Hi, I'd like us to do a small electric quadcopter for training. The buyers are pilot schools and their students, plus a few people with light field jobs. They want something cheap that beginners can bang about. Plan on 2,000 a year. It should fly 20 minutes on a pack and carry a flat 300 g payload on a 20 mm strap, with radio contact out to 1.5 km. The schools already own chargers for three-cell 11.1 V lithium packs with XT60 plugs, so stay with those. Changing a pack must need no tools, and setting up should work over a USB lead.

It has to go on the racks in the schools' vans ready to fly: at most 850 mm across the blade tips on the longest diagonal, and 110 mm high. Keep it under 1.4 kg with its pack but without payload. Beginners practise without payload and drop it hard, so allow for 10 g flat on its feet. People also lean a hand on the top when they plug in, say 50 N. When somebody breaks a leg or a motor mount, I want them to buy one cheap part and not a new frame. It flies outdoors in dry weather, from grass and dusty yards.

We're a plastics moulder with a small hand-assembly bench, so play to that. Our presses take moulds with no more than two side slides, and the bench has screwdrivers, soldering irons and only the simplest fixtures. Motors and radio gear we buy ready-made; circuit boards can be made outside to our drawings. Price matters more than looks, but it should be easy to see on the ground.

---

**What the flying and the landings ask**

1. *Weights.* I plan on 1.2 kg ready to fly and 1.5 kg with payload. A 10 g landing at 1.2 kg puts 1.2 × 98 / 4 = 29.4 N on each foot; I take 30 N. The 370 g pack pushes with 36 N.

2. *Rotor size: four 254 mm propellers, 500 mm between opposite motor axes.* Neighbouring axes are 354 mm apart, which leaves 100 mm between discs, and the tips span 754 mm.
   - With 8 inch propellers, hover power rises by about 10/8, from 136 to 170 W, and flight time drops to 16 minutes.
   - With 12 inch propellers and the same gap between discs, the tips span 877 mm, over the 850 limit.

3. *Pack: 5,200 mAh.* It holds 11.1 × 5.2 = 58 Wh. Using 80% at 136 W gives 20.4 minutes. A 4,000 mAh pack would save about 85 g but give only some 17.5 minutes.

**Turning the rotors and keeping them on**

4. *Bought 2212 outrunners, 920 rpm/V, driving directly.* At full throttle, near 7,000 rpm, a propeller asks 0.1 N m; the motor gives 0.14 at its rating. Each rotor lifts 680 g, so the four lift 2.7 kg, 1.8 times the loaded weight. Two ball bearings carry the shaft. A clip under the lower one passes the 6.7 N of thrust into the base, and four M3 screws pass it into the arm.

5. *Handed M6 studs.* Anticlockwise rotors have right-hand threads and clockwise ones left-hand, so drag tightens every propeller. The price is two hands of insert and motor, and no braking.

**A frame that breaks one piece at a time**

6. *Four identical arms, each with its motor pad and foot in one moulding.* A one-piece frame would be about 400 mm square, and one broken foot would scrap it. Tube arms would need a separate mount, clamp and foot each, which costs bench time.

7. *Arm roots held between floor and deck.* A foot load of 30 N acts 176 mm outside the root screws, a moment of 5.3 N m. The floor screws lie on one line across the arm, so alone they would act as a hinge. The power board is therefore screwed across the tops of all four roots, 36 mm above the floor, and the moment becomes 147 N in each. Ribs on the floor key each arm in place.

8. *Arm in PA6-GF30, as a truss.* In flight the rotors turn at 3,900 to 7,000 rpm, which is 65 to 117 Hz.
   - Slim rails, 1.8 mm wide over most of the span, should keep the sideways sway below that range.
   - A spine 4 mm wide at the top and about 15 mm deep at mid-span, with deep webs, is meant to keep the twist above it.
   - I estimate sway at up to 63 Hz and twist from 124 Hz, margins too thin to count as shown. In PC-ABS, at about 2.4 GPa against 6, the twist would fall to some 78 Hz, inside the range.

**Changing the pack without opening the craft**

9. *A tray that slides in at the tail.* A pack above the deck would mean taking the cover off at every change. A pack under the belly takes the payload's place; feet 25 mm longer would then bring the height to 124 mm. So the pack lies inside, centred within 2 mm of the middle, strapped into a PC-ABS tray.

10. *Two latches that are also the grip.* Each is a 1.8 mm leaf of the tray itself, catching by just over 1 mm. With 36 N aft, each takes 18 N. Pinching both frees the tray. The XT60 stands in the open at the tail and is the only isolator. Plugging in brings a hand close to the rear propellers, so the firmware keeps the motors dead until the pilot arms them by radio with the throttle shut.

**Heat, shake and radio**

11. *Speed controllers beside the pack.* Four bought 30 A units stand behind side windows that run from just above the floor to the rim, where air reaches them.

12. *Flight controller on soft foam.* Four blocks, 6 × 6 × 8 mm at 0.05 MPa, give 4 × 0.05 × 36 / 8 = 0.9 N/mm. Under an 11 g board that is about 46 Hz, well below the 78 Hz of hover. At the slowest flight speed, 65 Hz, the foam takes away almost nothing, so the gyroscope's noise there must be measured, and the foam softened if it is too high. Posts through 6.5 mm holes stop the board after 1 mm down, 1.25 sideways and 1.4 up, so crashes and plugs don't tear the foam.

13. *Two aerials, on opposite feet.* They hang clear of the pack and boards, so the body should not hide both from the pilot. The compass sits on a tongue of the deck in the nose, away from the motor current.

14. *Leads.* Motor leads run under the arm's webs to a keyed plug at the root. The controllers' leads keep a service loop, so this plug is mated in the open. Supply and throttle leads swing into open notches in the deck's sides.

**Cover**

15. *PC-ABS canopy, 1.6 mm wall, moulded in orange to be seen.* Six bosses stand on the deck over the arm roots, so a hand's 50 N goes down through the arms.

**Making**

- Lower body: PC-ABS, moulded, one slide for the chin vents. The outer walls have 3° because the mould halves shut on each other at windows and notches.
- Canopy: orange PC-ABS, moulded without slides, at 4° on its sides.
- Tray: PC-ABS, moulded without slides; the parting steps along the sides' upper edge.
- Arm: PA6-GF30, parted along the top face, two slides for the pad's rim and the foot.
- Propellers: PA6-GF30, moulded round turned brass inserts, then balanced to 1 g mm, which is 0.5 N at full speed.
- Boards: FR4, made outside to our drawings. Pads, tapes and dampers: die-cut foam.
- Bought: motors, speed controllers, receiver, aerials, pack, strap, connectors, standoffs, stop bushes, inserts, ties and screws.

**Assembly**

1. Melt five M2.5 inserts into each arm. Screw the motor on from below; flutes in the foot let a straight driver through. Feed the leads through the truss, solder the plug, and tie leads and aerials.
2. Tape the controllers into the body. Lower the arms onto their ribs and screw them from below.
3. Mate the motor plugs, pull back the slack and tie.
4. Screw on the deck and plug in the controllers.
5. Fit the foam, the stop bushes and the flight controller, centred by four loose pins until the foam has stuck. Swap the pins for the stop screws, then stick on the receiver, plug in its lead, the aerials and the lead between the boards, and screw on the canopy.
6. Strap the pack into the tray and slide it in. Load the firmware by USB and plug in the pack. See that the motors stay dead until they are armed by radio, check each one's direction, disarm, unplug, and spin on the propellers.

**Check against the brief**

- 850 mm over the tips: met, 754.
- 110 mm high: met, 99 to the propeller hubs.
- 1.4 kg: about 1.2 by estimate; to be weighed.
- 20 minutes: 20.4 on paper without payload, with almost no margin; to be tested. With 300 g on, power rises to about 136 × 1.25^1.5 = 190 W and the time to under 15 minutes: missed. An 8,000 mAh pack would bring the craft to its 1.4 kg limit and still give under 19, so I ask the buyer: do jobs with payload need the full 20?
- 300 g payload on a 20 mm strap: met for thrust, 2.7 kg against 1.5. The belly stands only 20 mm off the ground, so payload and strap together must be thinner than that; I ask the buyer how thick the payload is.
- 10 g landing: I estimate 45 MPa in the worst corner of the arm against about 100; to be tested. A landing on one foot loads that arm harder and isn't covered; its stress is still to be worked out.
- 50 N on the cover: to be tested.
- 1.5 km of radio: to be tested.
- Pack change without tools, three-cell pack with XT60, set-up by USB: met. The four motors together draw 45 A at full throttle, which is all that the XT60 carries continuously. That leaves no margin, so the firmware needs a limit on full throttle, which isn't set yet.
- One cheap part for a broken leg: one arm with its inserts, and a few cable ties. Its price isn't costed, and it is a workshop job. The canopy comes off, the deck lifts, and the motor plug is unsoldered to free the leads.
- Two slides at most: met, with two on the arm, one on the lower body and none on the other mouldings.
- Simple bench, motors and radio gear bought: met. The bench can't spray paint, so the canopy is moulded in orange PC-ABS, which may fade sooner in the sun. The screwdrivers must measure torque, and the small signal plugs must come ready crimped to their leads; the only fixtures are the four loose pins and a propeller balancer.
- Grass and dusty yards: the motors and the side windows are open, so dust gets in; to be tested.
- Easy to see on the ground: only the canopy is orange, while the body and arms are black; to be tested on grass.
- Price: not costed; parts, moulds and bench time at 2,000 a year must be, before release.

The weakest point is the arm's tuning. A dry arm's sway lies only about 2 Hz under the slowest flight speed, the rotors pass through it on the ground, and blade passing can meet the twist. The first mouldings need a run-up test. Blade passing starts at 2 × 65 = 130 Hz and is 157 in hover, so the twist of dry and damp arms must first be worked out against it, and the spine and webs changed if the two frequencies meet.

The model that follows has the 5,200 mAh pack, and so misses the 20 minutes with payload. The buyer's answer on that holds up its release.

design.py (build123d, millimetres) builds the pieces and their assembly, and ends with product, the parts list, where each made piece names the folder of its shop programs. Its other words: bodies: what moves as one, the first standing still; joins: how the copies of a body hold; joints: a tree, each at 0 in the pose drawn; after: joints that move first; holds_by: the pair that keeps a setting, or hand, or load; flexible: thin and springy; stops: copies that meet at the end of a range; cables: drawn only; order: each copy with the way it comes from, and how far; show: about six seconds of the product at work; comes_out: pulls right out; in_place: wound, tied or threaded where it sits; limbs: a latch, tab or flap that bends as part of its piece; carries: the load of its use; yearly: how many are made in a year; spec: the ratings, loads, sizes and flows of such a product; drives: what moves each axis; tools: tool points with their payload; balances: it walks, flies, swims or balances. Part 1 of 2:

FILE: design.py
"""Training quadcopter: four truss arms in an X on a closed body. The nose points to -y."""

import math
from functools import cache

from build123d import *


# ---- Layout
MOTOR_R = 250  # centre to a motor axis: a 500 mm diagonal
ROTORS = {  # the arm's bearing from +x, the spin from above (1 anticlockwise), the blades' bearing at rest
    "rear left": (45, 1, -37),
    "rear right": (135, -1, 41),
    "front right": (225, 1, -47),
    "front left": (315, -1, 43),
}
BELLY_Z, FLOOR_T, DECK_Z, PAD_Z = 20, 2, 58, 52
FLOOR_Z = BELLY_Z + FLOOR_T
DRAFT, RIB_DRAFT, LEAD_DRAFT = 1, 0.6, 8
SLOPE = math.tan(math.radians(DRAFT))

# ---- Arm: x runs out from the craft's centre, y across, z is the craft's
ROOT_IN, ROOT_OUT, ROOT_T, ROOT_HALF = 53, 75, 3, 16.5
ARM_PLAN = [(70, ROOT_HALF), (91, 14.6), (118, 12.3), (145, 11.5), (172, 12.2), (197, 14.2), (226, 18)]  # x, half width
ARM_TOP = [(95, DECK_Z), (232, PAD_Z)]  # the slope down to the pad
PAD_D, PAD_IN, PAD_BLEND = 45, 228, 105  # PAD_BLEND: where the rails run into the pad's rim, in degrees
PAD_T = 4.2  # flat on top for any 2212 base; the M3 x 8 screws enter the motor by 3.4 of the 3.5 that it allows
PAD_UNDER = PAD_Z - PAD_T
PAD_DRAFT = 0.6  # of the underside, toward both sides
GUSSET = [(66.5, FLOOR_Z), (67.5, 29), (71.5, 37.5), (78, 44), (88, 48), (100, 49.2)]
RAIL_T, RAIL_UNDER = 3, [(160, 46.8), (200, 46.8), (PAD_IN, PAD_UNDER)]  # the rails' lower edge, from the gussets on
# Slim rails on a deep spine and deep webs: the arm sways sideways below the rotors' speeds in flight (65 to 117 Hz), and twists above them
RAIL_TOP = [(ROOT_OUT, 3.4), (104, 3.4), (121, 1.8), (PAD_IN, 1.8)]  # x, a rail's width beside the windows
SPINE_T, WEB_T, WINDOW_R = 4, 2, 0.8
WEB_Z, ROOT_WALL = 49.4, 2.5  # the webs' lower edge between the gussets, and the wall across the root
BELLY = [(104, 47), (130, 42), (160, 41.5), (200, 41), (PAD_IN - 1.5, 41), (PAD_IN + 0.5, 48.4)]  # x, z: the webs deepen from the rails toward the spine
KEEL = [(ROOT_OUT - 1, 46), (86, 46), (104, 44.4), (125, 40.5), (160, 40), (200, 39.5), (PAD_IN + 4, 38)]  # the spine's lower edge, which runs into the foot
NODE_0, NODE_PITCH, BAYS = 72, 32.5, 5
NODE_GAP, RAIL_GAP = 2, 2.5  # half the gap between two webs, where they meet the spine and a rail
POST_X, POST_Y, POST_D = 62, 12, 9
DECK_BOSS_X, DECK_BOSS_D, DECK_BOSS_H = 57.5, 8, 8
INSERT_D, INSERT_L = 3.5, 5  # M2.5 heat-set inserts: the hole that their maker asks for, 0.5 under their 4.0 knurl
SEAT_DEEP, LEAD_IN, CORE_D = INSERT_L + 1, 0.3, 3  # their seats, and the cored hole beyond
SHAFT_HOLE_D, MOTOR_HOLE_D, MOTOR_TURN = 8, 3.2, 50  # the turn sets all four screws equally far from the foot
MOTOR_HOLES = [(r * math.cos(math.radians(MOTOR_TURN + 90 * k)), r * math.sin(math.radians(MOTOR_TURN + 90 * k))) for k, r in enumerate((8, 9.5, 8, 9.5))]  # 16 x 19 motor pattern, M3
DRIVER_WAY_D = 7.6  # flutes in the foot, up which each motor screw and its washer go straight on a long bit
PAD_SLOTS = [(16, 7, 72, 36), (17.3, 3, 19, 24)]  # radius, width, first angle, sweep; mirrored
FOOT = [(229.5, PAD_UNDER + 1), (231, 28), (230.5, 0), (246.5, 0), (269.5, PAD_UNDER + 1)]
FOOT_WINDOWS = [[(234.5, 4), (244.3, 4), (255.6, 28), (234.8, 20.6)], [(234.8, 23.8), (257.2, 31.8), (267.2, PAD_Z + 1), (233.3, PAD_Z + 1)]]
FOOT_WEB = [(232, 28), (251, 35), (251, PAD_UNDER + 1), (232, PAD_UNDER + 1)]  # stiffens the upper window, between the motor screws
FOOT_W, SOLE_W, SOLE_R, FOOT_WEB_T = 8, 5.2, 3, 2.3

# ---- Plan of the body, from nose to tail: the corners on the +x side, and how far each edge bows out
NOSE = (-98, 26, -91)  # y of the tip; x, y of its corner
CORNERS = [(35.5, -62.5), (61, -37), (61, 37), (35.5, 62.5), (26.5, 78)]
BOWS = [0.6, 0, -12, 0, -0.5]
TAIL_Y, CORNER_R = 85, 3

# ---- Canopy
CANOPY_WALL, CANOPY_DRAFT, BROW_R, VALLEY_R = 1.6, 4, 2, 5  # the blends: of the roof into the sides all round, and of the flanks into the ears
CANOPY_Z = DECK_Z + 0.3  # the rim stays clear of the arms, so that the screws clamp the bosses
CANOPY_ROWS = [  # y, crown z, crease x and z, valley x and z, z of the ears' surface at WING_X
    (-101, 59.5, 26.4, 54, 33, 48, 44),
    (-91, 69.5, 26.5, 64, 34.5, 57, 53),
    (-80, 76.5, 26.8, 72, 36, 63, 58),
    (-67, 82, 28, 77.3, 38.5, 66, 61.5),
    (-50, 87, 29.4, 82, 41, 69, 64),
    (-26, 91, 30, 86, 43, 71.3, 67),
    (0, 92.5, 29.2, 87.5, 43, 72.7, 68.5),
    (26, 92, 27.5, 86.7, 41, 74, 67.5),
    (50, 89, 24.7, 84, 36.5, 73.5, 64),
    (66, 85.5, 21.5, 81.5, 32, 71.5, 60),
    (77, 80.5, 18.5, 77.5, 28, 68, 55),
    (87, 70, 16, 67, 25, 60, 48),
]
WING_X, FLANK_BOW, CREASE_STEP = 66, 0.9, (0.5, 0.8)  # CREASE_STEP: how far the spine stands proud of the flanks, across and up
PORTS = [(-16.5, 0.5, 68.4), (0, 22, 65.5)]  # x from, x to, top: the notch in the tail for the battery socket, and for USB and the lamps
POCKET_D, POCKET_R, CANOPY_BOSS_D, CANOPY_FOOT_D, CLEAR_D = 7.4, 0.7, 10.4, 6.4, 2.9
POCKET_Z, FLANK_POCKET_Z = 64.6, 68.6  # the screws' seats in the four ears, and in the flanks behind the nose

# ---- Lower body
TUB_WALL, TUB_TOP, TUB_INSET = 1.8, DECK_Z - 0.2, 0.3
TUB_DRAFT = 3  # steel shuts on steel along this wall, in the windows and notches
CHIN = [(BELLY_Z, (-71, 25, -69)), (29, (-82, 24.5, -77)), (38, (-91.5, 24, -84.5)), (48, (-96.5, 25, -89)), (TUB_TOP, NOSE)]
CHIN_VENTS = [((9, 48.5), (15, 44.5)), ((-3.5, 44.5), (3.5, 44.5))]  # ends of the slots, seen from the front; mirrored
VENT_W = 2.4
ARM_PLAY, SILL_H = 0.3, 1.2
SLEEVE_IN, SLEEVE_OUT, SLEEVE_POST_D = 44, 60, 3.4  # the walls along the arm roots that flank the side windows
APRON_HALF, APRON_TOP = 6.8, 37  # the wall between an arm's posts; the leads pass over it
KEY_H, KEY_PLAY = 2.5, 0.12  # two ribs across each arm's seat, which key it to the floor by its posts and rails
BAY_HALF, RIB_T = 24.2, 1.3  # the walls that guide the battery tray
BAY_WALL = [(-58, 32), (-46, 32), (-36, 42), (44, 42), (50, 48), (73.5, 48)]  # y, z of their upper edge
JAMB_Y = 72.7  # the faces that the tray's latches catch behind
STOP_X, STOP_TOP = 13, 42  # ribs that back the tray's front wall
STRAP_SLOT, PAYLOAD_SLOT_X = (3, 22), 16  # for 20 mm straps

# ---- Battery and its tray, which slides in at the tail
BATTERY, BATTERY_Y, FOAM_T = (43, 132, 25), 2, 1
BATTERY_PAD, BATTERY_PAD_R = (38, 110), 3
END_PAD, END_GAP = (36, 11, 4), 3  # squeezed by a quarter
TRAY_T, TRAY_END_T, TRAY_PLAY, RUNNER_H, TRAY_LEAD_IN = 1.3, 1.6, 0.3, 1.5, 3.5
TRAY_HALF, TRAY_TOP = BAY_HALF - TRAY_PLAY, DECK_Z - 0.5  # takes a pack 2 over its width and length, and 3 over its height
TRAY_UNDER = FLOOR_Z + RUNNER_H
TRAY_FLOOR = TRAY_UNDER + TRAY_T
BATTERY_Z = TRAY_FLOOR + FOAM_T
BATTERY_FRONT, BATTERY_END, BATTERY_TOP = BATTERY_Y - BATTERY[1] / 2, BATTERY_Y + BATTERY[1] / 2, BATTERY_Z + BATTERY[2]
TRAY_FRONT, TRAY_END = BATTERY_FRONT - END_GAP - TRAY_END_T, TAIL_Y + 1.5
STRAP_W, STRAP_T, STRAP_Y, STRAP_SLOT_X = 20, 1.2, 25, 19
LATCH_Y, LATCH_T, LATCH_SLIT, LATCH_TOE = 67.2, 1.8, 2, 9  # each latch is a flat leaf that stands on the tray's floor, turned in by LATCH_TOE degrees
SLIT_TAPER, SLIT_R, SLIT_Z = 1.8, 1, TRAY_FLOOR + 8  # the slit ends round and above the floor, so that the side runs on under it and takes the barb's pull
TRAY_SIDE = [  # y, z of the upper edge: a horn at each end that runs under the deck, a dip for the strap, and the latch
    (TRAY_FRONT - 1, 52), (-64, 52), (-60, TRAY_TOP), (-54, TRAY_TOP), (-40, 37), (8, 37), (STRAP_Y - 11, 27), (STRAP_Y + 11, 27), (54, TRAY_TOP),
    (LATCH_Y - LATCH_SLIT - SLIT_TAPER, TRAY_TOP), (LATCH_Y - LATCH_SLIT, SLIT_Z), (LATCH_Y, SLIT_Z), (LATCH_Y + SLIT_TAPER, TRAY_TOP), (TRAY_END - SLIT_TAPER, TRAY_TOP), (TRAY_END, TRAY_FLOOR)]
RIDGE_Y, RIDGE_H, RIDGE_Z = (82.5, 83.7, 84.7), 1.3, 42  # the ridge that the fingers pull by
BARB_X, BARB_Z, BARB_LAND, LATCH_SWING = 25.7, 50, 0.4, 4.5  # it catches by 1.2, and lets go when the latch is bent in by LATCH_SWING degrees
BULKHEAD_HALF, BULKHEAD_TOP, CAP_HALF, CAP_BOW, CAP_TOP = 18.5, 40, 16.5, 2.5, DECK_Z - 1.5
CAP_NOTCH_W = 12.2  # at its top: the battery's leads drop in here

# ---- Propeller, 10 x 4.5 inch: z = 0 is the motor's seat
BLADE = [  # radius, y of the leading and the trailing edge, z of the leading edge, pitch angle, thickness
    (4, 4.5, -4.5, 10.4, 17, 4.2),
    (11, 6.3, -7.8, 11, 21, 3.7),
    (18, 9.3, -13.3, 12, 22.5, 3.2),
    (26, 11.5, -17.8, 12.8, 22, 2.9),
    (34, 12.2, -19.2, 12.9, 21, 2.7),
    (43, 11.7, -17.6, 12.6, 19.5, 2.5),
    (54, 10.7, -14.7, 12.3, 17.8, 2.3),
    (68, 9.6, -11.8, 12, 15.2, 2.1),
    (84, 8.3, -9.4, 11.8, 12.5, 1.8),
    (100, 7.1, -7.3, 11.7, 10.5, 1.6),
    (114, 6.1, -5.7, 11.7, 9.2, 1.4),
    (123, 5.3, -4.8, 11.7, 8.5, 1.25),
    (127, 3.8, -4, 11.6, 8.2, 1.15),
]
BLADE_CAMBER, BLADE_LAND = 0.04, 0.8
HUB_D, HUB_WAIST = 15, 9
HUB_DOME = [(7, 13.5), (6.1, 17.8), (3.8, 21), (0, 22.3)]
HUB_CORE = [(2.4, 0), (2.2, 5), (1.2, 7)]  # radius and height over the insert: cored by the tip of the pin that holds the insert
HUB_INSERT_D, HUB_INSERT_L = 9, 12
HUB_GROOVE_D, HUB_GROOVE_W, STUD_D, STUD_PITCH = 8.2, 1.5, 6, 1  # M6

# ---- Motor, 2212 outrunner: z = 0 is the pad, and its leads leave toward -x
BELL_D, SEAT_D, SEAT_Z, STUD_L = 28, 12, 25, 11
BASE_D, BASE_T, BASE_VENT_D, LEAD_NOTCH = 27, 4.5, 9, (-9.5, 7.6)  # the vents lie between the screws, and nothing enters them
TUBE_D, TUBE_TOP, TUBE_BORE = 9.6, 20.5, 6.6
STATOR_D, STACK, STACK_Z, TEETH, POLES = 22, 12, 7.3, 12, 14
YOKE_D, TOOTH_W, SHOE_T, SLOT_GAP, END_TURN, AIR_GAP = 12.6, 1.7, 0.8, 1.4, 2.2, 0.25
RING_Z, RING_T = (7, 20), 0.9
CAP_WINDOWS, CAP_SPOKE, CAP_WINDOW_R = 6, 2.4, (7.4, 12.9)
SHAFT_D, BEARING_D, BEARING_W, RACE_D = 3.175, 7.94, 3.57, 4.8  # R2-5ZZ ball bearings
BEARING_Z = (1.6, TUBE_TOP - BEARING_W)
CLIP_D, CLIP_T, CLIP_GROOVE_D = 6, 0.6, 2.3  # DIN 6799
LEAD_SLEEVE = [(LEAD_NOTCH[0], 0, 2.6, 7, 3.6), (-14.5, -0.3, 3.8, 7.6, 4.4), (-20, -2, 5.2, 8.4, 5), (-28, -5, 4.8, 8.2, 4.6), (-36, -7.5, 3.4, 7.4, 3.4)]  # x, y, z, width, height

# ---- Electrics
TAPE, TAPE_R = (16, 18), 1.5
BALANCE, BALANCE_X, BALANCE_PITCH = (12.3, 4.1, 7.5), 6, 2.5  # JST XH plug of four ways, for the charger
BOARD_T, BOARD_INSET, BOARD_Y, BOARD_HOLE_D = 1.6, 2.3, (-74, 80.5), 3
BOARD_TOP = DECK_Z + BOARD_T
BOARD_NOTCH = (25.5, 12)  # x of its bottom, and half its length: the speed controllers' leads swing in here from the side
TONGUE_HALF, TONGUE_END, COMPASS_Y = 7, -92, -87  # carries the compass in the nose, away from the motors' current
XT60, XT60_PITCH, XT60_PIN_D, XT60_MOUTH = (15.5, 8.2), 7.2, 2.7, 16.4  # XT60PW, on the board, its mouth flush with the tail
XT60_X, XT60_Y, XT60_GRIP, XT60_PLUG_L = -8, 68, 7.5, 12
XT60_TAB_X, XT60_TAB_Y, XT60_TAB_SLOT = 6.75, 6, (1.7, 0.6)  # its two soldered tabs, which take the pull of the plug
XT30, XT30_PITCH, XT30_PIN_D, XT30_FACE = (10.2, 5.2), 5, 1.9, 8  # XT30PW, one for each speed controller
XT30_AT, XT30_GRIP, XT30_PLUG_L = (37.5, 31), 6, 10.4
XT30_TAB_X, XT30_TAB_Y, XT30_TAB_D = 5.5, 5, 1
USB, USB_AT, USB_BORE = (7.5, 5, 2.5), (9, BOARD_Y[1] + 0.7), (6.9, 1.85)  # micro-B, for setting up: the place is its mouth's
LAMPS = [(16.3, 76.8), (20, 73.2)]  # armed and live: they shine aft through the notch in the tail, at the pilot
FC_SIDE, FC_R = 46, 3
# Soft open-cell polyurethane, 0.05 MPa at most, close round the 11 g board's centre of mass: it rocks at 37 Hz and bounces at 47 at most, under the hover's 78
DAMPER, DAMPER_PITCH, DAMPER_Y = (6, 6, 8), 18, -3
FC_Z = BOARD_TOP + DAMPER[2]
# A post passes through each corner of the board without touching it. Its flange, neck and washer stop the board after 1 down, 1.25 sideways
# and 1.4 up, and so take a crash and the push and pull of the plugs off the foam
FC_POST_PITCH, FC_HOLE_D = 34, 6.5
STANDOFF, STANDOFF_PILOT, STANDOFF_HOLE_D = (5.1, 6), (3.6, 1.4), 3.7  # diameter and height: WA-SMSI M2.5, soldered to the power board
BUSH_FLANGE, BUSH_NECK, BUSH_BORE = (8, 1), (4, 4), 2.7
GH_PITCH, GH_DEEP, GH_H, GH_FLOOR, GH_MATED_H = 1.25, 4.3, 4.1, 1.6, 7.3  # JST GH
LINK_WAYS, RADIO_WAYS, THROTTLE_WAYS = 14, 3, 2
LINK_AT, FC_LINK_AT, FC_RADIO_AT, THROTTLE_AT = (0, -33), (0, -18), (16.5, -7.5), (26.5, 18)
ESC, ESC_Y = (7, 30, 20), 19
ESC_X = BAY_HALF + RIB_T + 0.4 + FOAM_T + ESC[0] / 2
MR30, MR30_X, MR30_GRIP, MR30_PITCH = (13, 5.4), (64, 73, 84), 4.5, 3.5  # the motor's plug under the arm root: its socket's end, the joint, its own end
MR30_Z = KEEL[0][1] - MR30[1] / 2
PLUG_GRIP = 0.015
RECEIVER, RECEIVER_Y, RECEIVER_TAPE_X = (46, 27, 14), -57.5, 11
RECEIVER_TOP = BOARD_TOP + FOAM_T + RECEIVER[2]
# Two quarter-wave whips for 2.4 GHz hang down the feet of opposite arms, clear of copper, so that the body and pack never hide both from the pilot
AERIAL_ARMS = {"rear right": -1, "front left": 1}  # the side of the body that each one's lead goes down
AERIAL_D, AERIAL_L, AERIAL_X, AERIAL_Z, AERIAL_TIE_Z = 2, 31, 232.7, 4, (26.3, 8)  # over its sleeve; the place is its tip's, on the foot's inner post
COAX_D, COAX_Y, COAX_NOTCH_X, COAX_BEND = 1.13, SPINE_T / 2 + 0.4, 31, 6  # its lead: beside the keel, and down through the deck's notch
UFL_SOCKET, UFL_PLUG, UFL_BARREL, UFL_AT = (2, 1.25), (3, 2.4), (1.8, 4), (18, -50)  # U.FL: diameter and height or length; on top of the receiver
TIE_W, TIE_T, TIE_HEAD = 2.5, 1, (4.7, 3.6, 5)
PLUG_TIE_X, LEAD_TIE_X = 82.5, NODE_0 + 2.5 * NODE_PITCH
BATTERY_LEAD_D, SUPPLY_D, LEAD_D, SIGNAL_D, LINK_D = 3.4, 2.4, 1.8, 1, 0.8  # 14, 16, 20, 28 and 30 AWG
SLACK_R, SLACK_RUN, SLACK_SHIFT = 6, 12, 8.3  # the service loop over each speed controller: its bends, its straights, and how far it leans outward
LEADS = [(-2.8, -5.6, 1), (-4.7, -7.5, 0), (-6.6, -9.4, -1)]  # y under the webs, y through the truss, pole of the plug
WASHER_T = 0.5


def on_arm(bearing, x, y=0, z=0):
    """A point of the arm with that bearing, in the craft's frame."""
    return Vector(x, y, z).rotate(Axis.Z, bearing)


def along(points, x):
    """The height at x of the broken line through points."""
    (x0, z0), (x1, z1) = next((pair for pair in zip(points, points[1:]) if x <= pair[1][0]), points[-2:])
    return z0 + (z1 - z0) * (x - x0) / (x1 - x0)


def drafted(sketch, z0, z1, draft=DRAFT):
    """The sketch at z0, drawn to z1; it narrows on the way, or widens if the draft is negative."""
    with BuildPart() as solid:
        for face in sketch.faces():
            extrude(Pos(0, 0, z0) * face, amount=abs(z1 - z0), dir=(0, 0, math.copysign(1, z1 - z0)), taper=draft)
    return solid.part


def disc(d, *places):
    with BuildSketch() as sketch:
        with Locations(*places):
            Circle(d / 2)
    return sketch.sketch


def oblong(x0, x1, y0, y1, radius=0):
    with BuildSketch() as sketch:
        with Locations(((x0 + x1) / 2, (y0 + y1) / 2)):
            Rectangle(abs(x1 - x0), abs(y1 - y0))
        if radius:
            fillet(sketch.vertices(), radius)
    return sketch.sketch


def bar(a, b, width):
    with BuildSketch() as sketch:
        run = Vector(b) - Vector(a)
        with Locations((Vector(a) + Vector(b)) / 2):
            Rectangle(run.length, width, rotation=math.degrees(math.atan2(run.Y, run.X)))
    return sketch.sketch


def across(points, half):
    """The outline of (x, z) points, drawn out to both sides of y = 0."""
    with BuildPart() as solid:
        with BuildSketch(Plane.XZ):
            with BuildLine():
                Polyline(*points, close=True)
            make_face()
        extrude(amount=half, both=True)
    return solid.part


def lengthwise(points, half=WING_X):
    """The outline of (y, z) points, drawn out to both sides of x = 0."""
    return Rot(0, 0, 90) * across(points, half)


def both_sides(points):
    """The plan whose +x side runs through the points, from nose to tail."""
    with BuildSketch() as plan:
        Polygon(*points, *[(-x, y) for x, y in points[::-1]], align=None)
    return plan.sketch


# ---------------------------------------------------------------- Arm


def arm_plan(z, inset, start, end=None):
    """The arm's outline at height z. With an end it stops short there; without, it runs round the pad."""
    r = PAD_D / 2 - inset
    rim = (MOTOR_R + r * math.cos(math.radians(PAD_BLEND)), r * math.sin(math.radians(PAD_BLEND)))
    side = [(x, half - inset) for x, half in ARM_PLAN] + [rim]
    if end:
        side[-2:] = [(end, along(side, end))]
    left, right = ([Vector(x, way * y, z) for x, y in [(start, ROOT_HALF - inset), *side]] for way in (1, -1))
    tip = Edge.make_line(right[-1], left[-1]) if end else Edge.make_three_point_arc(right[-1], (MOTOR_R + r, 0, z), left[-1])
    return Wire([Edge.make_line(left[0], right[0]), Edge.make_line(*right[:2]), Edge.make_spline(right[1:]), tip, Edge.make_spline(left[:0:-1]), Edge.make_line(left[1], left[0])])


@cache
def arm_foot():
    with BuildPart() as foot:
        with BuildSketch(Plane.XZ) as outline:
            Polygon(*FOOT, align=None)
            fillet(outline.vertices().group_by(Axis.Y)[0], SOLE_R)
        extrude(amount=FOOT_W, both=True, taper=DRAFT)
        for corners in FOOT_WINDOWS:
            with BuildSketch(Plane.XZ) as window:
                Polygon(*corners, align=None)
                fillet(window.vertices(), 1)
            extrude(amount=FOOT_W, both=True, taper=-DRAFT, mode=Mode.SUBTRACT)
        with BuildSketch(Plane.XZ):
            Polygon(*FOOT_WEB, align=None)
        extrude(amount=FOOT_WEB_T / 2, both=True, taper=DRAFT)
        with BuildSketch(Plane.YZ):
            Polygon((-SOLE_W / 2, -1), (SOLE_W / 2, -1), (FOOT_W / 2, PAD_Z), (-FOOT_W / 2, PAD_Z), align=None)
        extrude(amount=MOTOR_R + PAD_D, mode=Mode.INTERSECT)
        add(drafted(Pos(MOTOR_R, 0) * disc(DRIVER_WAY_D, *MOTOR_HOLES), -1, PAD_Z, 0), mode=Mode.SUBTRACT)
    return foot.part


def rail_inside(x):
    """Half the clear width between the rails."""
    return along(ARM_PLAN, x) - along(RAIL_TOP, x)


@cache
def truss_windows():
    """The openings between spine, rails and the diamonds of webs, with round corners."""
    middles = [NODE_0 + (bay + 0.5) * NODE_PITCH for bay in range(BAYS)]
    edge = [(x, rail_inside(x)) for x in sorted((ROOT_OUT, RAIL_TOP[1][0], *middles, PAD_IN - 2))]
    with BuildSketch() as sharp:
        Polygon((ROOT_OUT, SPINE_T / 2), (edge[-1][0], SPINE_T / 2), *edge[::-1], align=None)
        for middle in middles:
            for way in (1, -1):
                add(bar((middle + way * (NODE_PITCH / 2 - NODE_GAP), 0.4), (middle + way * RAIL_GAP, rail_inside(middle) + WEB_T / 2), WEB_T), mode=Mode.SUBTRACT)
    with BuildSketch() as windows:
        for face in sharp.faces():
            add(Face(face.outer_wire().offset_2d(-WINDOW_R).offset_2d(WINDOW_R)))
        mirror(about=Plane.XZ)
    return windows.sketch


@cache
def arm_belly():
    """What the webs are cut from, below the rails."""
    with BuildPart() as belly:
        for x, z in BELLY:
            with BuildSketch(Plane.YZ.offset(x)):
                half, keel, top = along(ARM_PLAN, x) - 1.2, SPINE_T / 4, along([GUSSET[-1], *RAIL_UNDER], x) + 1.2
                Polygon((-half, top), (-keel, z), (keel, z), (half, top), align=None)
        loft(ruled=True)
    return belly.part


@cache
def arm_blank():
    """The arm without the holes that open upward."""
    lean = SLOPE * (DECK_Z - FLOOR_Z)
    pad_rise = PAD_D * math.tan(math.radians(PAD_DRAFT))
    wall, plate, end = ROOT_OUT - ROOT_WALL, DECK_Z - ROOT_T, GUSSET[-1][0]
    with BuildPart() as arm:
        add(Solid.make_loft([arm_plan(FLOOR_Z, lean, ROOT_IN + lean), arm_plan(DECK_Z, 0, ROOT_IN)], ruled=True))
        between_rails = Solid.make_loft([arm_plan(FLOOR_Z, RAIL_T - lean, 0, PAD_IN + lean), arm_plan(DECK_Z, RAIL_T, 0, PAD_IN)], ruled=True)
        add(between_rails & across([(1, 0), (1, plate), (wall - 0.2, plate), (wall, WEB_Z), (end, WEB_Z), (end + 1, 0)], PAD_D), mode=Mode.SUBTRACT)
        with BuildSketch(Plane.XZ):  # gussets under the rails at the root
            with BuildLine():
                Spline(*GUSSET)
                Polyline(GUSSET[-1], *RAIL_UNDER, (2 * MOTOR_R, PAD_UNDER), (2 * MOTOR_R, 0), (GUSSET[0][0], 0), GUSSET[0])
            make_face()
        extrude(amount=PAD_D, both=True, mode=Mode.SUBTRACT)
        with BuildSketch(Plane.YZ.offset(PAD_IN + 1)):
            Polygon((-PAD_D, 0), (PAD_D, 0), (PAD_D, PAD_UNDER + pad_rise), (0, PAD_UNDER), (-PAD_D, PAD_UNDER + pad_rise), align=None)
        extrude(amount=2 * PAD_D, mode=Mode.SUBTRACT)
        add(arm_belly())
        add(drafted(truss_windows(), DECK_Z, KEEL[-1][1], -DRAFT), mode=Mode.SUBTRACT)
        spine = drafted(oblong(KEEL[0][0], KEEL[-1][0], -SPINE_T / 2, SPINE_T / 2), DECK_Z, KEEL[-1][1] - 1)
        add(spine - across([(KEEL[0][0], 0), *KEEL, (KEEL[-1][0], 0)], PAD_D))
        for side in (1, -1):  # posts that stand on the floor of the body
            with BuildSketch(mode=Mode.PRIVATE) as post:
                with Locations((POST_X, side * (POST_Y - POST_D / 2 + ROOT_HALF - 0.3) / 2)):
                    Rectangle(POST_D - 1, ROOT_HALF - 0.3 - POST_Y + POST_D / 2)
                fillet(post.vertices().group_by(Axis.Y)[0 if side > 0 else -1], POST_D / 2 - 1)
            add(drafted(post.sketch, DECK_Z, FLOOR_Z))
        add(drafted(disc(DECK_BOSS_D, (DECK_BOSS_X, 0)), DECK_Z, DECK_Z - DECK_BOSS_H))
        add(across([*ARM_TOP, (2 * MOTOR_R, PAD_Z), (2 * MOTOR_R, 2 * DECK_Z), (ARM_TOP[0][0], 2 * DECK_Z)], PAD_D), mode=Mode.SUBTRACT)
        add(arm_foot())
        add(insert_holes(FLOOR_Z, 1, (POST_X, POST_Y), (POST_X, -POST_Y)), mode=Mode.SUBTRACT)
    return arm.part


def insert_holes(z, way, *places, depth=(DECK_Z - FLOOR_Z) / 2 - 1):
    """Seats for M2.5 heat-set inserts: 0.5 under the knurl, 1 deeper than the insert, with a lead-in, and cored on to that depth."""
    with BuildPart() as holes:
        add(drafted(disc(INSERT_D, *places), z, z + way * SEAT_DEEP, RIB_DRAFT))
        add(drafted(disc(INSERT_D + 2 * LEAD_IN, *places), z, z + way * 2 * LEAD_IN, 45))
        if depth > SEAT_DEEP:
            add(drafted(disc(CORE_D, *places), z + way * SEAT_DEEP, z + way * depth, RIB_DRAFT))
    return holes.part


@cache
def pad_openings():
    with BuildSketch() as openings:
        with Locations((MOTOR_R, 0)):
            Circle(SHAFT_HOLE_D / 2)
            with Locations(*MOTOR_HOLES):
                Circle(MOTOR_HOLE_D / 2 + SLOPE * PAD_T)
        for radius, width, first, sweep in PAD_SLOTS:
            for side in (1, -1):
                with BuildLine(mode=Mode.PRIVATE) as path:
                    CenterArc((MOTOR_R, 0), radius, side * first, side * sweep)
                SlotArc(path.wire(), width)
    return drafted(openings.sketch, PAD_Z, PAD_UNDER - 0.5)


@cache
def arm_top_holes():
    return insert_holes(DECK_Z, -1, (POST_X, POST_Y), (POST_X, -POST_Y)) + insert_holes(DECK_Z, -1, (DECK_BOSS_X, 0), depth=SEAT_DEEP)


@cache
def make_arm():
    with BuildPart() as arm:
        add(arm_blank())
        add(arm_top_holes(), mode=Mode.SUBTRACT)
        add(pad_openings(), mode=Mode.SUBTRACT)
    return arm.part


# ---------------------------------------------------------------- Body


def body_plan(z, inset=0, nose=NOSE, radius=CORNER_R):
    """The body's outline at height z: twelve arcs and lines with round corners, drawn in by inset."""
    half = [Vector(*nose[1:]), *map(Vector, CORNERS)]
    corners = half + [Vector(-p.X, p.Y) for p in half[::-1]]
    bows = [*BOWS, TAIL_Y - CORNERS[-1][1], *BOWS[::-1], nose[2] - nose[0]]
    ends, middles = [], []
    for a, b, bow in zip(corners, corners[1:] + corners[:1], bows):
        out = (b - a).normalized().rotate(Axis.Z, -90)
        turn = math.degrees(2 * math.atan(2 * bow / (b - a).length))
        ends.append((out.rotate(Axis.Z, -turn), out.rotate(Axis.Z, turn)))
        middles.append((a + b) / 2 + out * (bow - inset))
    corners = [p - (m + n) * (inset / (1 + m.dot(n))) for p, (_, m), (n, _) in zip(corners, ends[-1:] + ends, ends)]
    edges = [Edge.make_three_point_arc(a, m, b) if bow else Edge.make_line(a, b) for a, m, b, bow in zip(corners, middles, corners[1:] + corners[:1], bows)]
    face = Face(Wire(edges))
    return face.fillet_2d(radius, face.vertices()).outer_wire().moved(Pos(0, 0, z))


def canopy_dome(wall=0):
    """Spine, flanks and ears as one surface, wider and longer than the canopy; with a wall, its inner face."""
    sections = []
    for k, (y, *row) in enumerate(CANOPY_ROWS):
        before, after = CANOPY_ROWS[max(k - 1, 0)], CANOPY_ROWS[min(k + 1, len(CANOPY_ROWS) - 1)]
        drop = [wall * math.hypot(1, (after[i] - before[i]) / (after[0] - before[0])) for i in (1, 3, 5, 6)]
        crown = Vector(0, y, row[0] - drop[0])
        crease = Vector(row[1] - wall * 0.55, y, row[2] - drop[1] * 0.9)
        valley = Vector(row[3] - wall * 0.55, y, row[4] - drop[2] * 0.95)
        wing = Vector(WING_X, y, row[5] - drop[3])
        shoulder = crease + Vector(CREASE_STEP[0], 0, -CREASE_STEP[1])
        flank = (shoulder + valley) / 2 + (valley - shoulder).normalized().rotate(Axis.Y, -90) * FLANK_BOW
        right = [[crease, shoulder], [shoulder, flank, valley], [valley, wing], [wing, Vector(WING_X, y, BELLY_Z)]]
        left = [[Vector(-p.X, y, p.Z) for p in run[::-1]] for run in right[::-1]]
        runs = [[left[-1][-1], crown, crease], *right, [right[-1][-1], left[0][0]], *left]
        sections.append(Wire([Edge.make_spline(run) if len(run) > 2 else Edge.make_line(*run) for run in runs]))
    dome = Solid.make_loft(sections)
    lines = [edge for edge in dome.edges() if edge.length > TAIL_Y - NOSE[0] and abs(edge.center().X) < WING_X - 1]  # creases, shoulders and valleys
    return dome.fillet(VALLEY_R + wall, sorted(lines, key=lambda edge: abs(edge.center().X))[-2:])


@cache
def canopy_form(wall=0):
    """The canopy as a solid; with a wall, the room under it."""
    height = 40
    lean = height * math.tan(math.radians(CANOPY_DRAFT))
    radius = CORNER_R - wall
    with BuildPart() as form:
        add(Solid.make_loft([body_plan(CANOPY_Z, wall, radius=radius), body_plan(CANOPY_Z + height, wall + lean, radius=radius)], ruled=True))
        add(canopy_dome(wall), mode=Mode.INTERSECT)
        if not wall:
            sides = [edge for face in form.faces() if abs(face.normal_at().Z) < 0.15 for edge in face.edges()]
            fillet([edge for face in form.faces() if face.normal_at().Z > 0.15 for edge in face.edges() if edge in sides], BROW_R)
    return form.part


def root_holes(canopy):
    """Places of the screws over the arm roots: the canopy's six, or the six that hold the power board alone."""
    places = []
    for bearing, _, _ in ROTORS.values():
        outer, inner = sorted((on_arm(bearing, POST_X, y) for y in (POST_Y, -POST_Y)), key=lambda p: abs(p.Y))
        front = inner.Y < 0
        places += [outer] + [inner] * front if canopy else [on_arm(bearing, DECK_BOSS_X)] + [inner] * (not front)
    return places


def canopy_seats():
    """Where each canopy screw bears."""
    return [Vector(p.X, p.Y, FLANK_POCKET_Z if abs(p.Y) > abs(p.X) else POCKET_Z) for p in root_holes(True)]


@cache
def canopy_outside():
    """The form with its screw pockets, whose rims are rounded."""
    with BuildPart() as outside:
        add(canopy_form())
        for seat in canopy_seats():
            add(drafted(disc(POCKET_D, (seat.X, seat.Y)), seat.Z, seat.Z + 20, -2), mode=Mode.SUBTRACT)
            bore = min(outside.faces(Select.LAST), key=lambda face: abs(face.normal_at().Z))
            fillet([edge for edge in bore.edges() if edge.bounding_box().min.Z > seat.Z + 0.1], POCKET_R)
    return outside.part


@cache
def canopy_room():
    """What is hollow under the canopy, with the screw holes."""
    with BuildPart() as room:
        add(canopy_form(CANOPY_WALL))
        for x, y, z in canopy_seats():
            add(drafted(disc(CANOPY_BOSS_D, (x, y)), z - CANOPY_WALL, z + 25, -2), mode=Mode.SUBTRACT)
            add(drafted(disc(CANOPY_FOOT_D, (x, y)), BOARD_TOP, z - CANOPY_WALL, -2), mode=Mode.SUBTRACT)
            add(drafted(disc(CLEAR_D, (x, y)), z, BOARD_TOP, -DRAFT))
    return room.part


@cache
def canopy_ports():
    with BuildPart() as ports:
        for x0, x1, top in PORTS:
            add(drafted(oblong(x0, x1, CORNERS[-1][1] - 1.5, 2 * TAIL_Y), top, CANOPY_Z, -CANOPY_DRAFT))
    return ports.part


@cache
def make_canopy():
    with BuildPart() as canopy:
        add(canopy_outside())
        add(canopy_room(), mode=Mode.SUBTRACT)
        add(canopy_ports(), mode=Mode.SUBTRACT)
    return canopy.part


@cache
def tub_form(wall=0):
    """The lower body as a solid, with its chin drawn back under the nose; with a wall, the room in it."""
    sections = []
    for k, (z, (tip, x, y)) in enumerate(CHIN):
        (z0, below), (z1, above) = CHIN[max(k - 1, 0)], CHIN[min(k + 1, len(CHIN) - 1)]
        back = wall * (math.hypot(1, (above[0] - below[0]) / (z1 - z0)) - 1)  # keeps the sloping chin's wall even
        sections.append(body_plan(z, TUB_INSET + math.tan(math.radians(TUB_DRAFT)) * (TUB_TOP - z) + wall, (tip + back, x, y + back * 0.8), CORNER_R - wall))
    with BuildPart() as form:
        add(Solid.make_loft(sections))
        if wall:
            split(bisect_by=Plane.XY.offset(FLOOR_Z))
    return form.part


def behind_jamb(y):
    """The plan of all that lies aft of a face through (BAY_HALF, y) which is square to the latches."""
    toe = math.tan(math.radians(LATCH_TOE))
    return both_sides([*[(x, y + (x - BAY_HALF) * toe) for x in (CAP_HALF, WING_X)], (WING_X, 2 * TAIL_Y)])


def strap_slot(x, y):
    """x is the edge that the strap bears on."""
    return oblong(x, x + math.copysign(STRAP_SLOT[0], x), y - STRAP_SLOT[1] / 2, y + STRAP_SLOT[1] / 2, 1)


@cache
def tub_room():
    """What is hollow in the lower body, with its notches, windows and holes."""
    top, notch, lean = TUB_TOP, ROOT_HALF + ARM_PLAY, SLOPE * (DECK_Z - FLOOR_Z)
    post, rails = (POST_D - 1) / 2 - lean + KEY_PLAY, ROOT_HALF - RAIL_T + lean - KEY_PLAY
    with BuildPart() as room:
        add(tub_form(TUB_WALL))
        add(drafted(oblong(-2 * WING_X, 2 * WING_X, CORNERS[1][1], CORNERS[2][1]), FLOOR_Z + SILL_H, top, -DRAFT))  # the side windows
        for bearing, _, _ in ROTORS.values():
            turn, side = Rot(0, 0, bearing), -math.copysign(1, math.sin(math.radians(2 * bearing)))
            add(turn * drafted(oblong(ROOT_IN - 3, 2 * POST_X, -notch, notch), top, FLOOR_Z))
            sleeve = side * (notch + TUB_WALL / 2 - 0.4)
            add(turn * drafted(bar((SLEEVE_IN, sleeve), (SLEEVE_OUT, sleeve), TUB_WALL - 0.7), top, FLOOR_Z, -RIB_DRAFT), mode=Mode.SUBTRACT)
            add(turn * drafted(disc(SLEEVE_POST_D - 0.8, (SLEEVE_IN, sleeve)), top, FLOOR_Z, -RIB_DRAFT), mode=Mode.SUBTRACT)
            add(turn * drafted(bar((POST_X, -APRON_HALF), (POST_X, APRON_HALF), RIB_T), APRON_TOP, FLOOR_Z, -RIB_DRAFT), mode=Mode.SUBTRACT)
            for x0, x1 in ((POST_X - post - TUB_WALL, POST_X - post), (POST_X + post, ROOT_OUT)):  # the keys
                add(turn * drafted(oblong(x0, x1, -rails, rails), FLOOR_Z, FLOOR_Z + KEY_H, LEAD_DRAFT), mode=Mode.SUBTRACT)
            add(turn * drafted(disc(CLEAR_D, (POST_X, POST_Y), (POST_X, -POST_Y)), BELLY_Z, FLOOR_Z, -DRAFT))
        (front, _), (back, _) = BAY_WALL[0], BAY_WALL[-1]
        guides = drafted(oblong(-BAY_HALF - RIB_T - 0.4, BAY_HALF + RIB_T + 0.4, front, back), FLOOR_Z, top, RIB_DRAFT)
        add(guides & lengthwise([(front, FLOOR_Z), *BAY_WALL, (back, FLOOR_Z)]), mode=Mode.SUBTRACT)
        add(drafted(behind_jamb(JAMB_Y), top, FLOOR_Z, -RIB_DRAFT), mode=Mode.SUBTRACT)  # the jambs
        add(drafted(oblong(-BAY_HALF, BAY_HALF, front - 1, 2 * TAIL_Y), FLOOR_Z, top, -RIB_DRAFT))  # the tray's way
        add(drafted(behind_jamb(JAMB_Y + TUB_WALL), top, FLOOR_Z, RIB_DRAFT))  # behind the jambs only the floor goes on
        for side in (1, -1):
            add(drafted(bar((side * STOP_X, TRAY_FRONT - 0.1), (side * STOP_X, NOSE[0]), RIB_T + 0.4), FLOOR_Z, STOP_TOP, RIB_DRAFT), mode=Mode.SUBTRACT)
            add(drafted(strap_slot(side * PAYLOAD_SLOT_X, 0), BELLY_Z, FLOOR_Z, -DRAFT))
    return room.part


@cache
def chin_vents():
    with BuildPart() as vents:
        with BuildSketch(Plane.XZ.offset(-NOSE[0])):
            for a, b in CHIN_VENTS:
                with Locations((Vector(a) + Vector(b)) / 2):
                    SlotCenterToCenter(math.dist(a, b), VENT_W, rotation=math.degrees(math.atan2(b[1] - a[1], b[0] - a[0])))
            mirror(about=Plane.YZ)
        extrude(amount=-12, taper=DRAFT)
    return vents.part


@cache
def make_lower_body():
    with BuildPart() as tub:
        add(tub_form())
        add(tub_room(), mode=Mode.SUBTRACT)
        add(chin_vents(), mode=Mode.SUBTRACT)
    return tub.part


# ---------------------------------------------------------------- Battery tray


def under_tray_edge(margin=1):
    """All that lies under the upper edge of the tray's sides, and so far ahead, below and to each side."""
    (front, high), (back, _) = TRAY_SIDE[0], TRAY_SIDE[-1]
    with BuildPart() as under:
        add(lengthwise([(front - margin, FLOOR_Z - margin), (front - margin, high), *TRAY_SIDE, (back, FLOOR_Z - margin)], BARB_X + margin))
        fillet(under.edges().filter_by(Axis.X).filter_by_position(Axis.Z, SLIT_Z - 0.1, SLIT_Z + 0.1), SLIT_R)
    return under.part


def on_latch(y, out=0):
    """The point of the plan at y that lies so far outside the left latch."""
    return TRAY_HALF + out - (y - LATCH_Y) * math.tan(math.radians(LATCH_TOE)), y


def tray_prow(y, z):
    """What a chamfer takes off the lower front edge at y, z."""
    return lengthwise([(y - 2, z + TRAY_LEAD_IN + 2), (y - 2, z - 2), (y + TRAY_LEAD_IN + 2, z - 2)])


@cache
def tray_form():
    """The tray as a solid, on its runners, with a barb on each latch."""
    c, runner = TRAY_LEAD_IN, TRAY_HALF - TRAY_T
    catch = JAMB_Y - TRAY_PLAY
    barbs = both_sides([on_latch(LATCH_Y + SLIT_TAPER), (BARB_X, catch - BARB_LAND), (BARB_X, catch + 1)]) - behind_jamb(catch)
    ridges = both_sides([on_latch(y, out) for y, out in zip(RIDGE_Y, (0, RIDGE_H, RIDGE_H))])
    with BuildPart() as form:
        add(drafted(both_sides([(TRAY_HALF - c, TRAY_FRONT), (TRAY_HALF, TRAY_FRONT + c), on_latch(LATCH_Y), on_latch(TRAY_END + 1)]), FLOOR_Z, TRAY_TOP, -RIB_DRAFT))
        add(drafted(barbs, TRAY_TOP, BARB_Z, RIB_DRAFT))
        add(drafted(ridges, TRAY_TOP, RIDGE_Z, RIB_DRAFT))
        add(under_tray_edge(), mode=Mode.INTERSECT)
        add(tray_prow(TRAY_FRONT + 0.7, FLOOR_Z), mode=Mode.SUBTRACT)
        add(drafted(oblong(-runner, runner, 2 * TRAY_FRONT, LATCH_Y - LATCH_SLIT), FLOOR_Z, TRAY_UNDER), mode=Mode.SUBTRACT)  # the straps pass between the runners
    return form.part


@cache
def tray_cap():
    """The bulkhead behind the pack, and the tail wall, notched for the leads. The balance plug lies between them."""
    wall, shoulder = BATTERY_END + END_GAP, TAIL_Y - 0.5 - CAP_BOW
    with BuildSketch() as outside:
        with BuildLine():
            Polyline((-CAP_HALF, shoulder), (-CAP_HALF, wall + 0.5), (CAP_HALF, wall + 0.5), (CAP_HALF, shoulder))
            ThreePointArc((CAP_HALF, shoulder), (0, shoulder + CAP_BOW), (-CAP_HALF, shoulder))
        make_face()
        fillet(outside.vertices().group_by(Axis.Y)[-1], CORNER_R)
    with BuildSketch() as inside:
        offset(outside.sketch, amount=-TUB_WALL)
    with BuildPart() as cap:
        add(drafted(outside.sketch, TRAY_FLOOR, CAP_TOP, RIB_DRAFT))
        add(drafted(inside.sketch, TRAY_FLOOR, CAP_TOP, -RIB_DRAFT), mode=Mode.SUBTRACT)
        add(drafted(oblong(-BULKHEAD_HALF, BULKHEAD_HALF, wall, wall + TUB_WALL), TRAY_FLOOR, BULKHEAD_TOP, RIB_DRAFT))
        add(lengthwise([(wall - 1, BULKHEAD_TOP), (wall + 3, BULKHEAD_TOP), (wall + 5, TRAY_TOP), (wall - 1, TRAY_TOP)]), mode=Mode.SUBTRACT)
        with BuildSketch(Plane.XZ.offset(-TAIL_Y)):
            with Locations((XT60_X, BULKHEAD_TOP + 0.2)):
                Trapezoid(CAP_NOTCH_W, TRAY_TOP - BULKHEAD_TOP, 90 + DRAFT, align=(Align.CENTER, Align.MIN))
        extrude(amount=TAIL_Y - wall - 4, mode=Mode.SUBTRACT)
    return cap.part


@cache
def tray_room():
    """What is hollow in the tray, with the strap's slots."""
    half, front, c = TRAY_HALF - TRAY_T, TRAY_FRONT + TRAY_END_T, TRAY_LEAD_IN - 0.8
    latch = [on_latch(y, -LATCH_T) for y in (LATCH_Y - 0.5, TRAY_END + 2)]
    with BuildPart() as room:
        add(drafted(both_sides([(half - c, front), (half, front + c), (half, LATCH_Y - LATCH_SLIT + 0.5), *latch]), TRAY_FLOOR, TRAY_TOP, -RIB_DRAFT))
        add(tray_prow(front - 1.5, TRAY_FLOOR), mode=Mode.SUBTRACT)
        add(tray_cap(), mode=Mode.SUBTRACT)
        for side in (1, -1):
            add(drafted(strap_slot(side * STRAP_SLOT_X, STRAP_Y), TRAY_UNDER, TRAY_FLOOR, -DRAFT))
    return room.part


def make_battery_tray():
    """The pack is strapped in outside the craft. Pinching the two latches frees the tray, and is the grip that draws it out."""
    with BuildPart() as tray:
        add(tray_form())
        add(tray_room(), mode=Mode.SUBTRACT)
        add(tray_cap())
    return tray.part


# ---------------------------------------------------------------- Propeller


def camber_point(row, s, lift=0):
    """A point of a blade section, s of the chord behind the leading edge; lift is 1 on the upper face and -1 on the lower."""
    radius, lead, trail, z, pitch, thick = row
    chord = lead - trail
    height = z - s * chord * math.tan(math.radians(pitch)) + 4 * BLADE_CAMBER * chord * s * (1 - s)
    if lift:
        height += lift * (BLADE_LAND + (thick - BLADE_LAND) * math.sin(math.pi * s**0.7)) / 2
    return Vector(radius, lead - s * chord, height)


@cache
def blade():
    sections, steps = [], (0, 0.1, 0.25, 0.45, 0.7, 1)
    for row in BLADE:
        upper, lower = [camber_point(row, s, 1) for s in steps], [camber_point(row, s, -1) for s in steps]
        upper_face, lower_face = (Edge.make_spline(points, parameters=list(steps)) for points in (upper, lower))
        sections.append(Wire([upper_face, Edge.make_line(upper[-1], lower[-1]), lower_face, Edge.make_line(lower[0], upper[0])]))
    return Solid.make_loft(sections)


@cache
def hub_core():
    """The insert's bore, and the hollow above it."""
    with BuildPart() as core:
        with BuildSketch(Plane.XZ):
            above = [(radius, HUB_INSERT_L + height) for radius, height in HUB_CORE]
            Polygon((0, 0), (STUD_D / 2, 0), (STUD_D / 2, HUB_INSERT_L), *above, (0, above[-1][1]), align=None)
        revolve(axis=Axis.Z)
    return core.part


@cache
def propeller_blank(spin):
    with BuildPart() as propeller:
        with BuildSketch(Plane.YZ):
            with BuildLine():
                Polyline(HUB_DOME[-1], (0, 0), (HUB_D / 2 - SLOPE * HUB_WAIST, 0), (HUB_D / 2, HUB_WAIST))
                Spline((HUB_D / 2, HUB_WAIST), *HUB_DOME, tangents=((-0.05, 1), (-1, 0)))
            make_face()
        revolve(axis=Axis.Z)
        with PolarLocations(0, 2):
            add(blade() if spin > 0 else blade().mirror(Plane.XZ))
    return propeller.part


def propeller(spin):
    with BuildPart() as piece:
        add(propeller_blank(spin))
        add(hub_insert() + hub_core(), mode=Mode.SUBTRACT)
    return piece.part


def make_propeller_ccw():
    return propeller(1)


def make_propeller_cw():
    return propeller(-1)

def hub_insert():
    """A brass bush, tapped M6, that the hub is moulded round: its knurl takes the torque and its groove the thrust."""
    r, groove = HUB_INSERT_D / 2, (HUB_INSERT_L - HUB_GROOVE_W) / 2
    with BuildPart() as insert:
        with BuildSketch(Plane.XZ):
            Polygon((STUD_D / 2, 0), (r, 0), (r, groove), (HUB_GROOVE_D / 2, groove), (HUB_GROOVE_D / 2, groove + HUB_GROOVE_W), (r, groove + HUB_GROOVE_W),
                    (r, HUB_INSERT_L - LEAD_IN), (r - LEAD_IN, HUB_INSERT_L), (STUD_D / 2, HUB_INSERT_L), align=None)
        revolve(axis=Axis.Z)
    return insert.part


def make_hub_insert_rh():
    return hub_insert()


def make_hub_insert_lh():  # tapped left-hand; a plain thread shows no hand
    return hub_insert()


# ---------------------------------------------------------------- Boards and foam


@cache
def power_board_plan():
    with BuildSketch() as plan:
        add(Face(body_plan(0, BOARD_INSET)))
        add(oblong(-WING_X, WING_X, *BOARD_Y), mode=Mode.INTERSECT)
        add(oblong(-TONGUE_HALF, TONGUE_HALF, TONGUE_END, 0))
        for side in (1, -1):
            add(oblong(side * BOARD_NOTCH[0], side * WING_X, -BOARD_NOTCH[1], BOARD_NOTCH[1]), mode=Mode.SUBTRACT)
        fillet([v for v in plan.vertices() if min(abs(v.Y - y) for y in (BOARD_Y[0], TONGUE_END, BOARD_NOTCH[1], -BOARD_NOTCH[1])) < 0.01], 2)
    return plan.sketch


def quadrants(x, y):
    """The point in each rotor's quadrant, in the order of ROTORS."""
    return [(x, y), (-x, y), (-x, -y), (x, -y)]


def fc_posts():
    return quadrants(FC_POST_PITCH / 2, FC_POST_PITCH / 2)


def make_power_board():
    with BuildPart() as board:
        with BuildSketch():
            add(power_board_plan())
            add(disc(BOARD_HOLE_D, *root_holes(True), *root_holes(False)), mode=Mode.SUBTRACT)
            add(disc(STANDOFF_HOLE_D, *fc_posts()), mode=Mode.SUBTRACT)
            x, y = XT30_AT
            add(disc(XT30_PIN_D, *[p for side in (1, -1) for p in quadrants(x + side * XT30_PITCH / 2, y)]), mode=Mode.SUBTRACT)
            add(disc(XT30_TAB_D, *[p for side in (1, -1) for p in quadrants(x + side * XT30_TAB_X, y - XT30_TAB_Y)]), mode=Mode.SUBTRACT)
            add(disc(XT60_PIN_D, (XT60_X + XT60_PITCH / 2, XT60_Y), (XT60_X - XT60_PITCH / 2, XT60_Y)), mode=Mode.SUBTRACT)
            with Locations((XT60_X + XT60_TAB_X, XT60_Y + XT60_TAB_Y), (XT60_X - XT60_TAB_X, XT60_Y + XT60_TAB_Y)):
                SlotOverall(*XT60_TAB_SLOT, rotation=90, mode=Mode.SUBTRACT)
        extrude(amount=BOARD_T)
    return board.part


def slab(width, length, height, radius):
    """A block with round upright edges that stands on z = 0."""
    with BuildPart() as block:
        with BuildSketch():
            RectangleRounded(width, length, radius)
        extrude(amount=height)
    return block.part


def make_flight_controller():
    with BuildPart() as board:
        with BuildSketch():
            RectangleRounded(FC_SIDE, FC_SIDE, FC_R)
            add(disc(FC_HOLE_D, *fc_posts()), mode=Mode.SUBTRACT)
        extrude(amount=BOARD_T)
    return board.part


def make_battery_pad():
    return slab(*BATTERY_PAD, FOAM_T, BATTERY_PAD_R)


def make_end_pad():
    return slab(*END_PAD, TAPE_R)


def make_foam_tape():
    return slab(*TAPE, FOAM_T, TAPE_R)


def make_damper():
    return slab(*DAMPER, TAPE_R)


# ---------------------------------------------------------------- The bought motor, in its parts


def ring(outer, bore, z0, z1):
    with BuildPart() as part:
        with BuildSketch(Plane.XY.offset(z0)):
            Circle(outer / 2)
            if bore:
                Circle(bore / 2, mode=Mode.SUBTRACT)
        extrude(amount=z1 - z0)
    return part.part


def make_motor_base():
    with BuildPart() as base:
        add(ring(BASE_D, 0, 0, BASE_T))
        chamfer(base.edges().group_by(Axis.Z)[0], 1)
        with BuildSketch():
            with PolarLocations(BASE_D / 2, 3, MOTOR_TURN - 135, 270):
                Circle(BASE_VENT_D / 2)
            add(oblong(-BASE_D, LEAD_NOTCH[0], -LEAD_NOTCH[1] / 2, LEAD_NOTCH[1] / 2))
            add(disc(3, *MOTOR_HOLES))
        extrude(amount=BASE_T, mode=Mode.SUBTRACT)
        add(ring(TUBE_D, 0, BASE_T, TUBE_TOP))
        add(ring(YOKE_D - 1, 0, BASE_T, STACK_Z))  # the stator's shoulder
        add(ring(TUBE_BORE, 0, 0, TUBE_TOP), mode=Mode.SUBTRACT)
        add(ring(BEARING_D, 0, 0, BEARING_Z[0] + BEARING_W), mode=Mode.SUBTRACT)
        add(ring(BEARING_D, 0, BEARING_Z[1], TUBE_TOP), mode=Mode.SUBTRACT)
    return base.part


@cache
def make_stator_core():
    with BuildPart() as core:
        with BuildSketch(Plane.XY.offset(STACK_Z)):
            Circle(STATOR_D / 2)
            Circle(STATOR_D / 2 - SHOE_T, mode=Mode.SUBTRACT)
            with PolarLocations(STATOR_D / 2, TEETH, 180 / TEETH):
                Rectangle(4 * SHOE_T, SLOT_GAP, mode=Mode.SUBTRACT)
            Circle(YOKE_D / 2)
            with PolarLocations(STATOR_D / 4, TEETH):
                Rectangle(STATOR_D / 2 - SHOE_T, TOOTH_W)
            Circle(TUBE_D / 2, mode=Mode.SUBTRACT)
        extrude(amount=STACK)
    return core.part


def make_winding():
    inner, outer = YOKE_D / 2 + 0.1, STATOR_D / 2 - SHOE_T - 0.2
    with BuildPart() as winding:
        with BuildSketch(Plane.YZ.offset(inner + 0.3).shift_origin((inner + 0.3, 0, STACK_Z + STACK / 2))):
            SlotOverall(STACK + END_TURN, 3.3, rotation=90)
        with BuildSketch(Plane.YZ.offset(outer - 0.3).shift_origin((outer - 0.3, 0, STACK_Z + STACK / 2))):
            SlotOverall(STACK + 2 * END_TURN, 4.7, rotation=90)
        coil = loft(mode=Mode.PRIVATE)
        with PolarLocations(0, TEETH):
            add(coil)
        add(ring(2 * inner + 2, 2 * inner, STACK_Z - 0.9, STACK_Z - 0.1))  # the wires from coil to coil
        add(make_stator_core(), mode=Mode.SUBTRACT)
    return winding.part


def make_lead_sleeve():
    with BuildPart() as sleeve:
        for x, y, z, width, height in LEAD_SLEEVE:
            with BuildSketch(Plane((x, y, z), (0, 1, 0), (1, 0, 0))):
                SlotOverall(width, height)
        loft()
    return sleeve.part


def make_bearing_outer_ring():
    return ring(BEARING_D, RACE_D + 0.1, 0, BEARING_W)


def make_bearing_inner_ring():
    return ring(RACE_D, SHAFT_D, 0, BEARING_W)


def make_motor_shaft():
    with BuildPart() as shaft:
        add(ring(SHAFT_D, 0, 0.3, SEAT_Z + 3))
        chamfer(shaft.edges().filter_by(GeomType.CIRCLE), 0.2)
        add(ring(BEARING_D, CLIP_GROOVE_D, BEARING_Z[0] - CLIP_T, BEARING_Z[0]), mode=Mode.SUBTRACT)
    return shaft.part


def make_shaft_clip():
    with BuildPart() as clip:
        add(ring(RACE_D, CLIP_GROOVE_D, BEARING_Z[0] - CLIP_T, BEARING_Z[0]))
        add(ring(CLIP_D, RACE_D, BEARING_Z[0] - CLIP_T, BEARING_Z[0] - 0.1))
        add(drafted(oblong(0, CLIP_D, -0.9, 0.9), 0, BEARING_Z[0], 0), mode=Mode.SUBTRACT)
    return clip.part


def make_flux_ring():
    return ring(BELL_D, BELL_D - 2 * RING_T, *RING_Z)


def make_magnets():
    outer, inner = BELL_D - 2 * RING_T, STATOR_D + 2 * AIR_GAP
    with BuildPart() as magnets:
        with BuildSketch(Plane.XY.offset(STACK_Z)):
            Circle(outer / 2 - 0.3)
            with PolarLocations(outer / 2, POLES):
                Rectangle(outer - inner + 1, 1, mode=Mode.SUBTRACT)
            Circle(inner / 2, mode=Mode.SUBTRACT)
        extrude(amount=STACK)
        add(ring(outer, outer - 0.6, STACK_Z, STACK_Z + STACK))  # their bed of adhesive
    return magnets.part


@cache
def bell_cap():
    r, spigot, under = BELL_D / 2, BELL_D / 2 - RING_T, STACK_Z + STACK + END_TURN + 0.6
    with BuildPart() as cap:
        with BuildSketch(Plane.XZ):
            Polygon((SHAFT_D / 2, TUBE_TOP), (RACE_D / 2, TUBE_TOP), (RACE_D / 2, TUBE_TOP + 0.6), (SEAT_D / 2, under), (spigot - 2, under), (spigot - 1, RING_Z[1] + 1),
                    (spigot - 1, STACK_Z + STACK), (spigot, STACK_Z + STACK), (spigot, RING_Z[1]), (r - 0.3, RING_Z[1]), (r, RING_Z[1] + 0.3), (r, RING_Z[1] + 1.5), (r - 2, under + 1.1),
                    (SEAT_D / 2, SEAT_Z - 0.8), (SEAT_D / 2, SEAT_Z), (STUD_D / 2, SEAT_Z), (STUD_D / 2, SEAT_Z + STUD_L - 0.6), (STUD_D / 2 - 0.6, SEAT_Z + STUD_L),
                    (0, SEAT_Z + STUD_L), (0, SEAT_Z + 3), (SHAFT_D / 2, SEAT_Z + 3), align=None)
        revolve(axis=Axis.Z)
        with BuildSketch(Plane.XY.offset(RING_Z[1] + 1)) as windows:
            Circle(CAP_WINDOW_R[1])
            Circle(CAP_WINDOW_R[0], mode=Mode.SUBTRACT)
            with PolarLocations(r / 2, CAP_WINDOWS):
                Rectangle(r, CAP_SPOKE, mode=Mode.SUBTRACT)
            fillet(windows.vertices(), 1.4)
        extrude(amount=STUD_L, mode=Mode.SUBTRACT)
    return cap.part


def make_bell_cap_rh():
    return bell_cap()


def make_bell_cap_lh():  # its stud is left-hand; a plain thread shows no hand
    return bell_cap()


# ---------------------------------------------------------------- Other bought parts


def make_battery():
    with BuildPart() as battery:
        Box(*BATTERY, align=(Align.CENTER, Align.CENTER, Align.MIN))
        fillet(battery.edges().filter_by(Axis.Y), 2.5)
        chamfer(battery.faces().filter_by(Axis.Y).edges(), 1)
    return battery.part


def make_balance_plug():
    return slab(*BALANCE, 0.3)


def make_battery_strap():
    """Round the battery and the tray's floor between the slots; its ends overlap on top."""
    half = BATTERY[0] / 2
    with BuildPart() as strap:
        with BuildSketch(Plane.XZ) as loop:
            add(both_sides([(STRAP_SLOT_X, TRAY_UNDER), (half, BATTERY_Z + 1.5), (half, BATTERY_TOP)]))
            fillet(loop.vertices().group_by(Axis.Y)[-1], 2.5)
            inside = loop.sketch_local
            offset(amount=STRAP_T)
            add(oblong(-STRAP_SLOT_X, STRAP_SLOT_X, BATTERY_TOP, BATTERY_TOP + 2 * STRAP_T))
            add(inside, mode=Mode.SUBTRACT)
        extrude(amount=STRAP_W / 2, both=True)
    return strap.part
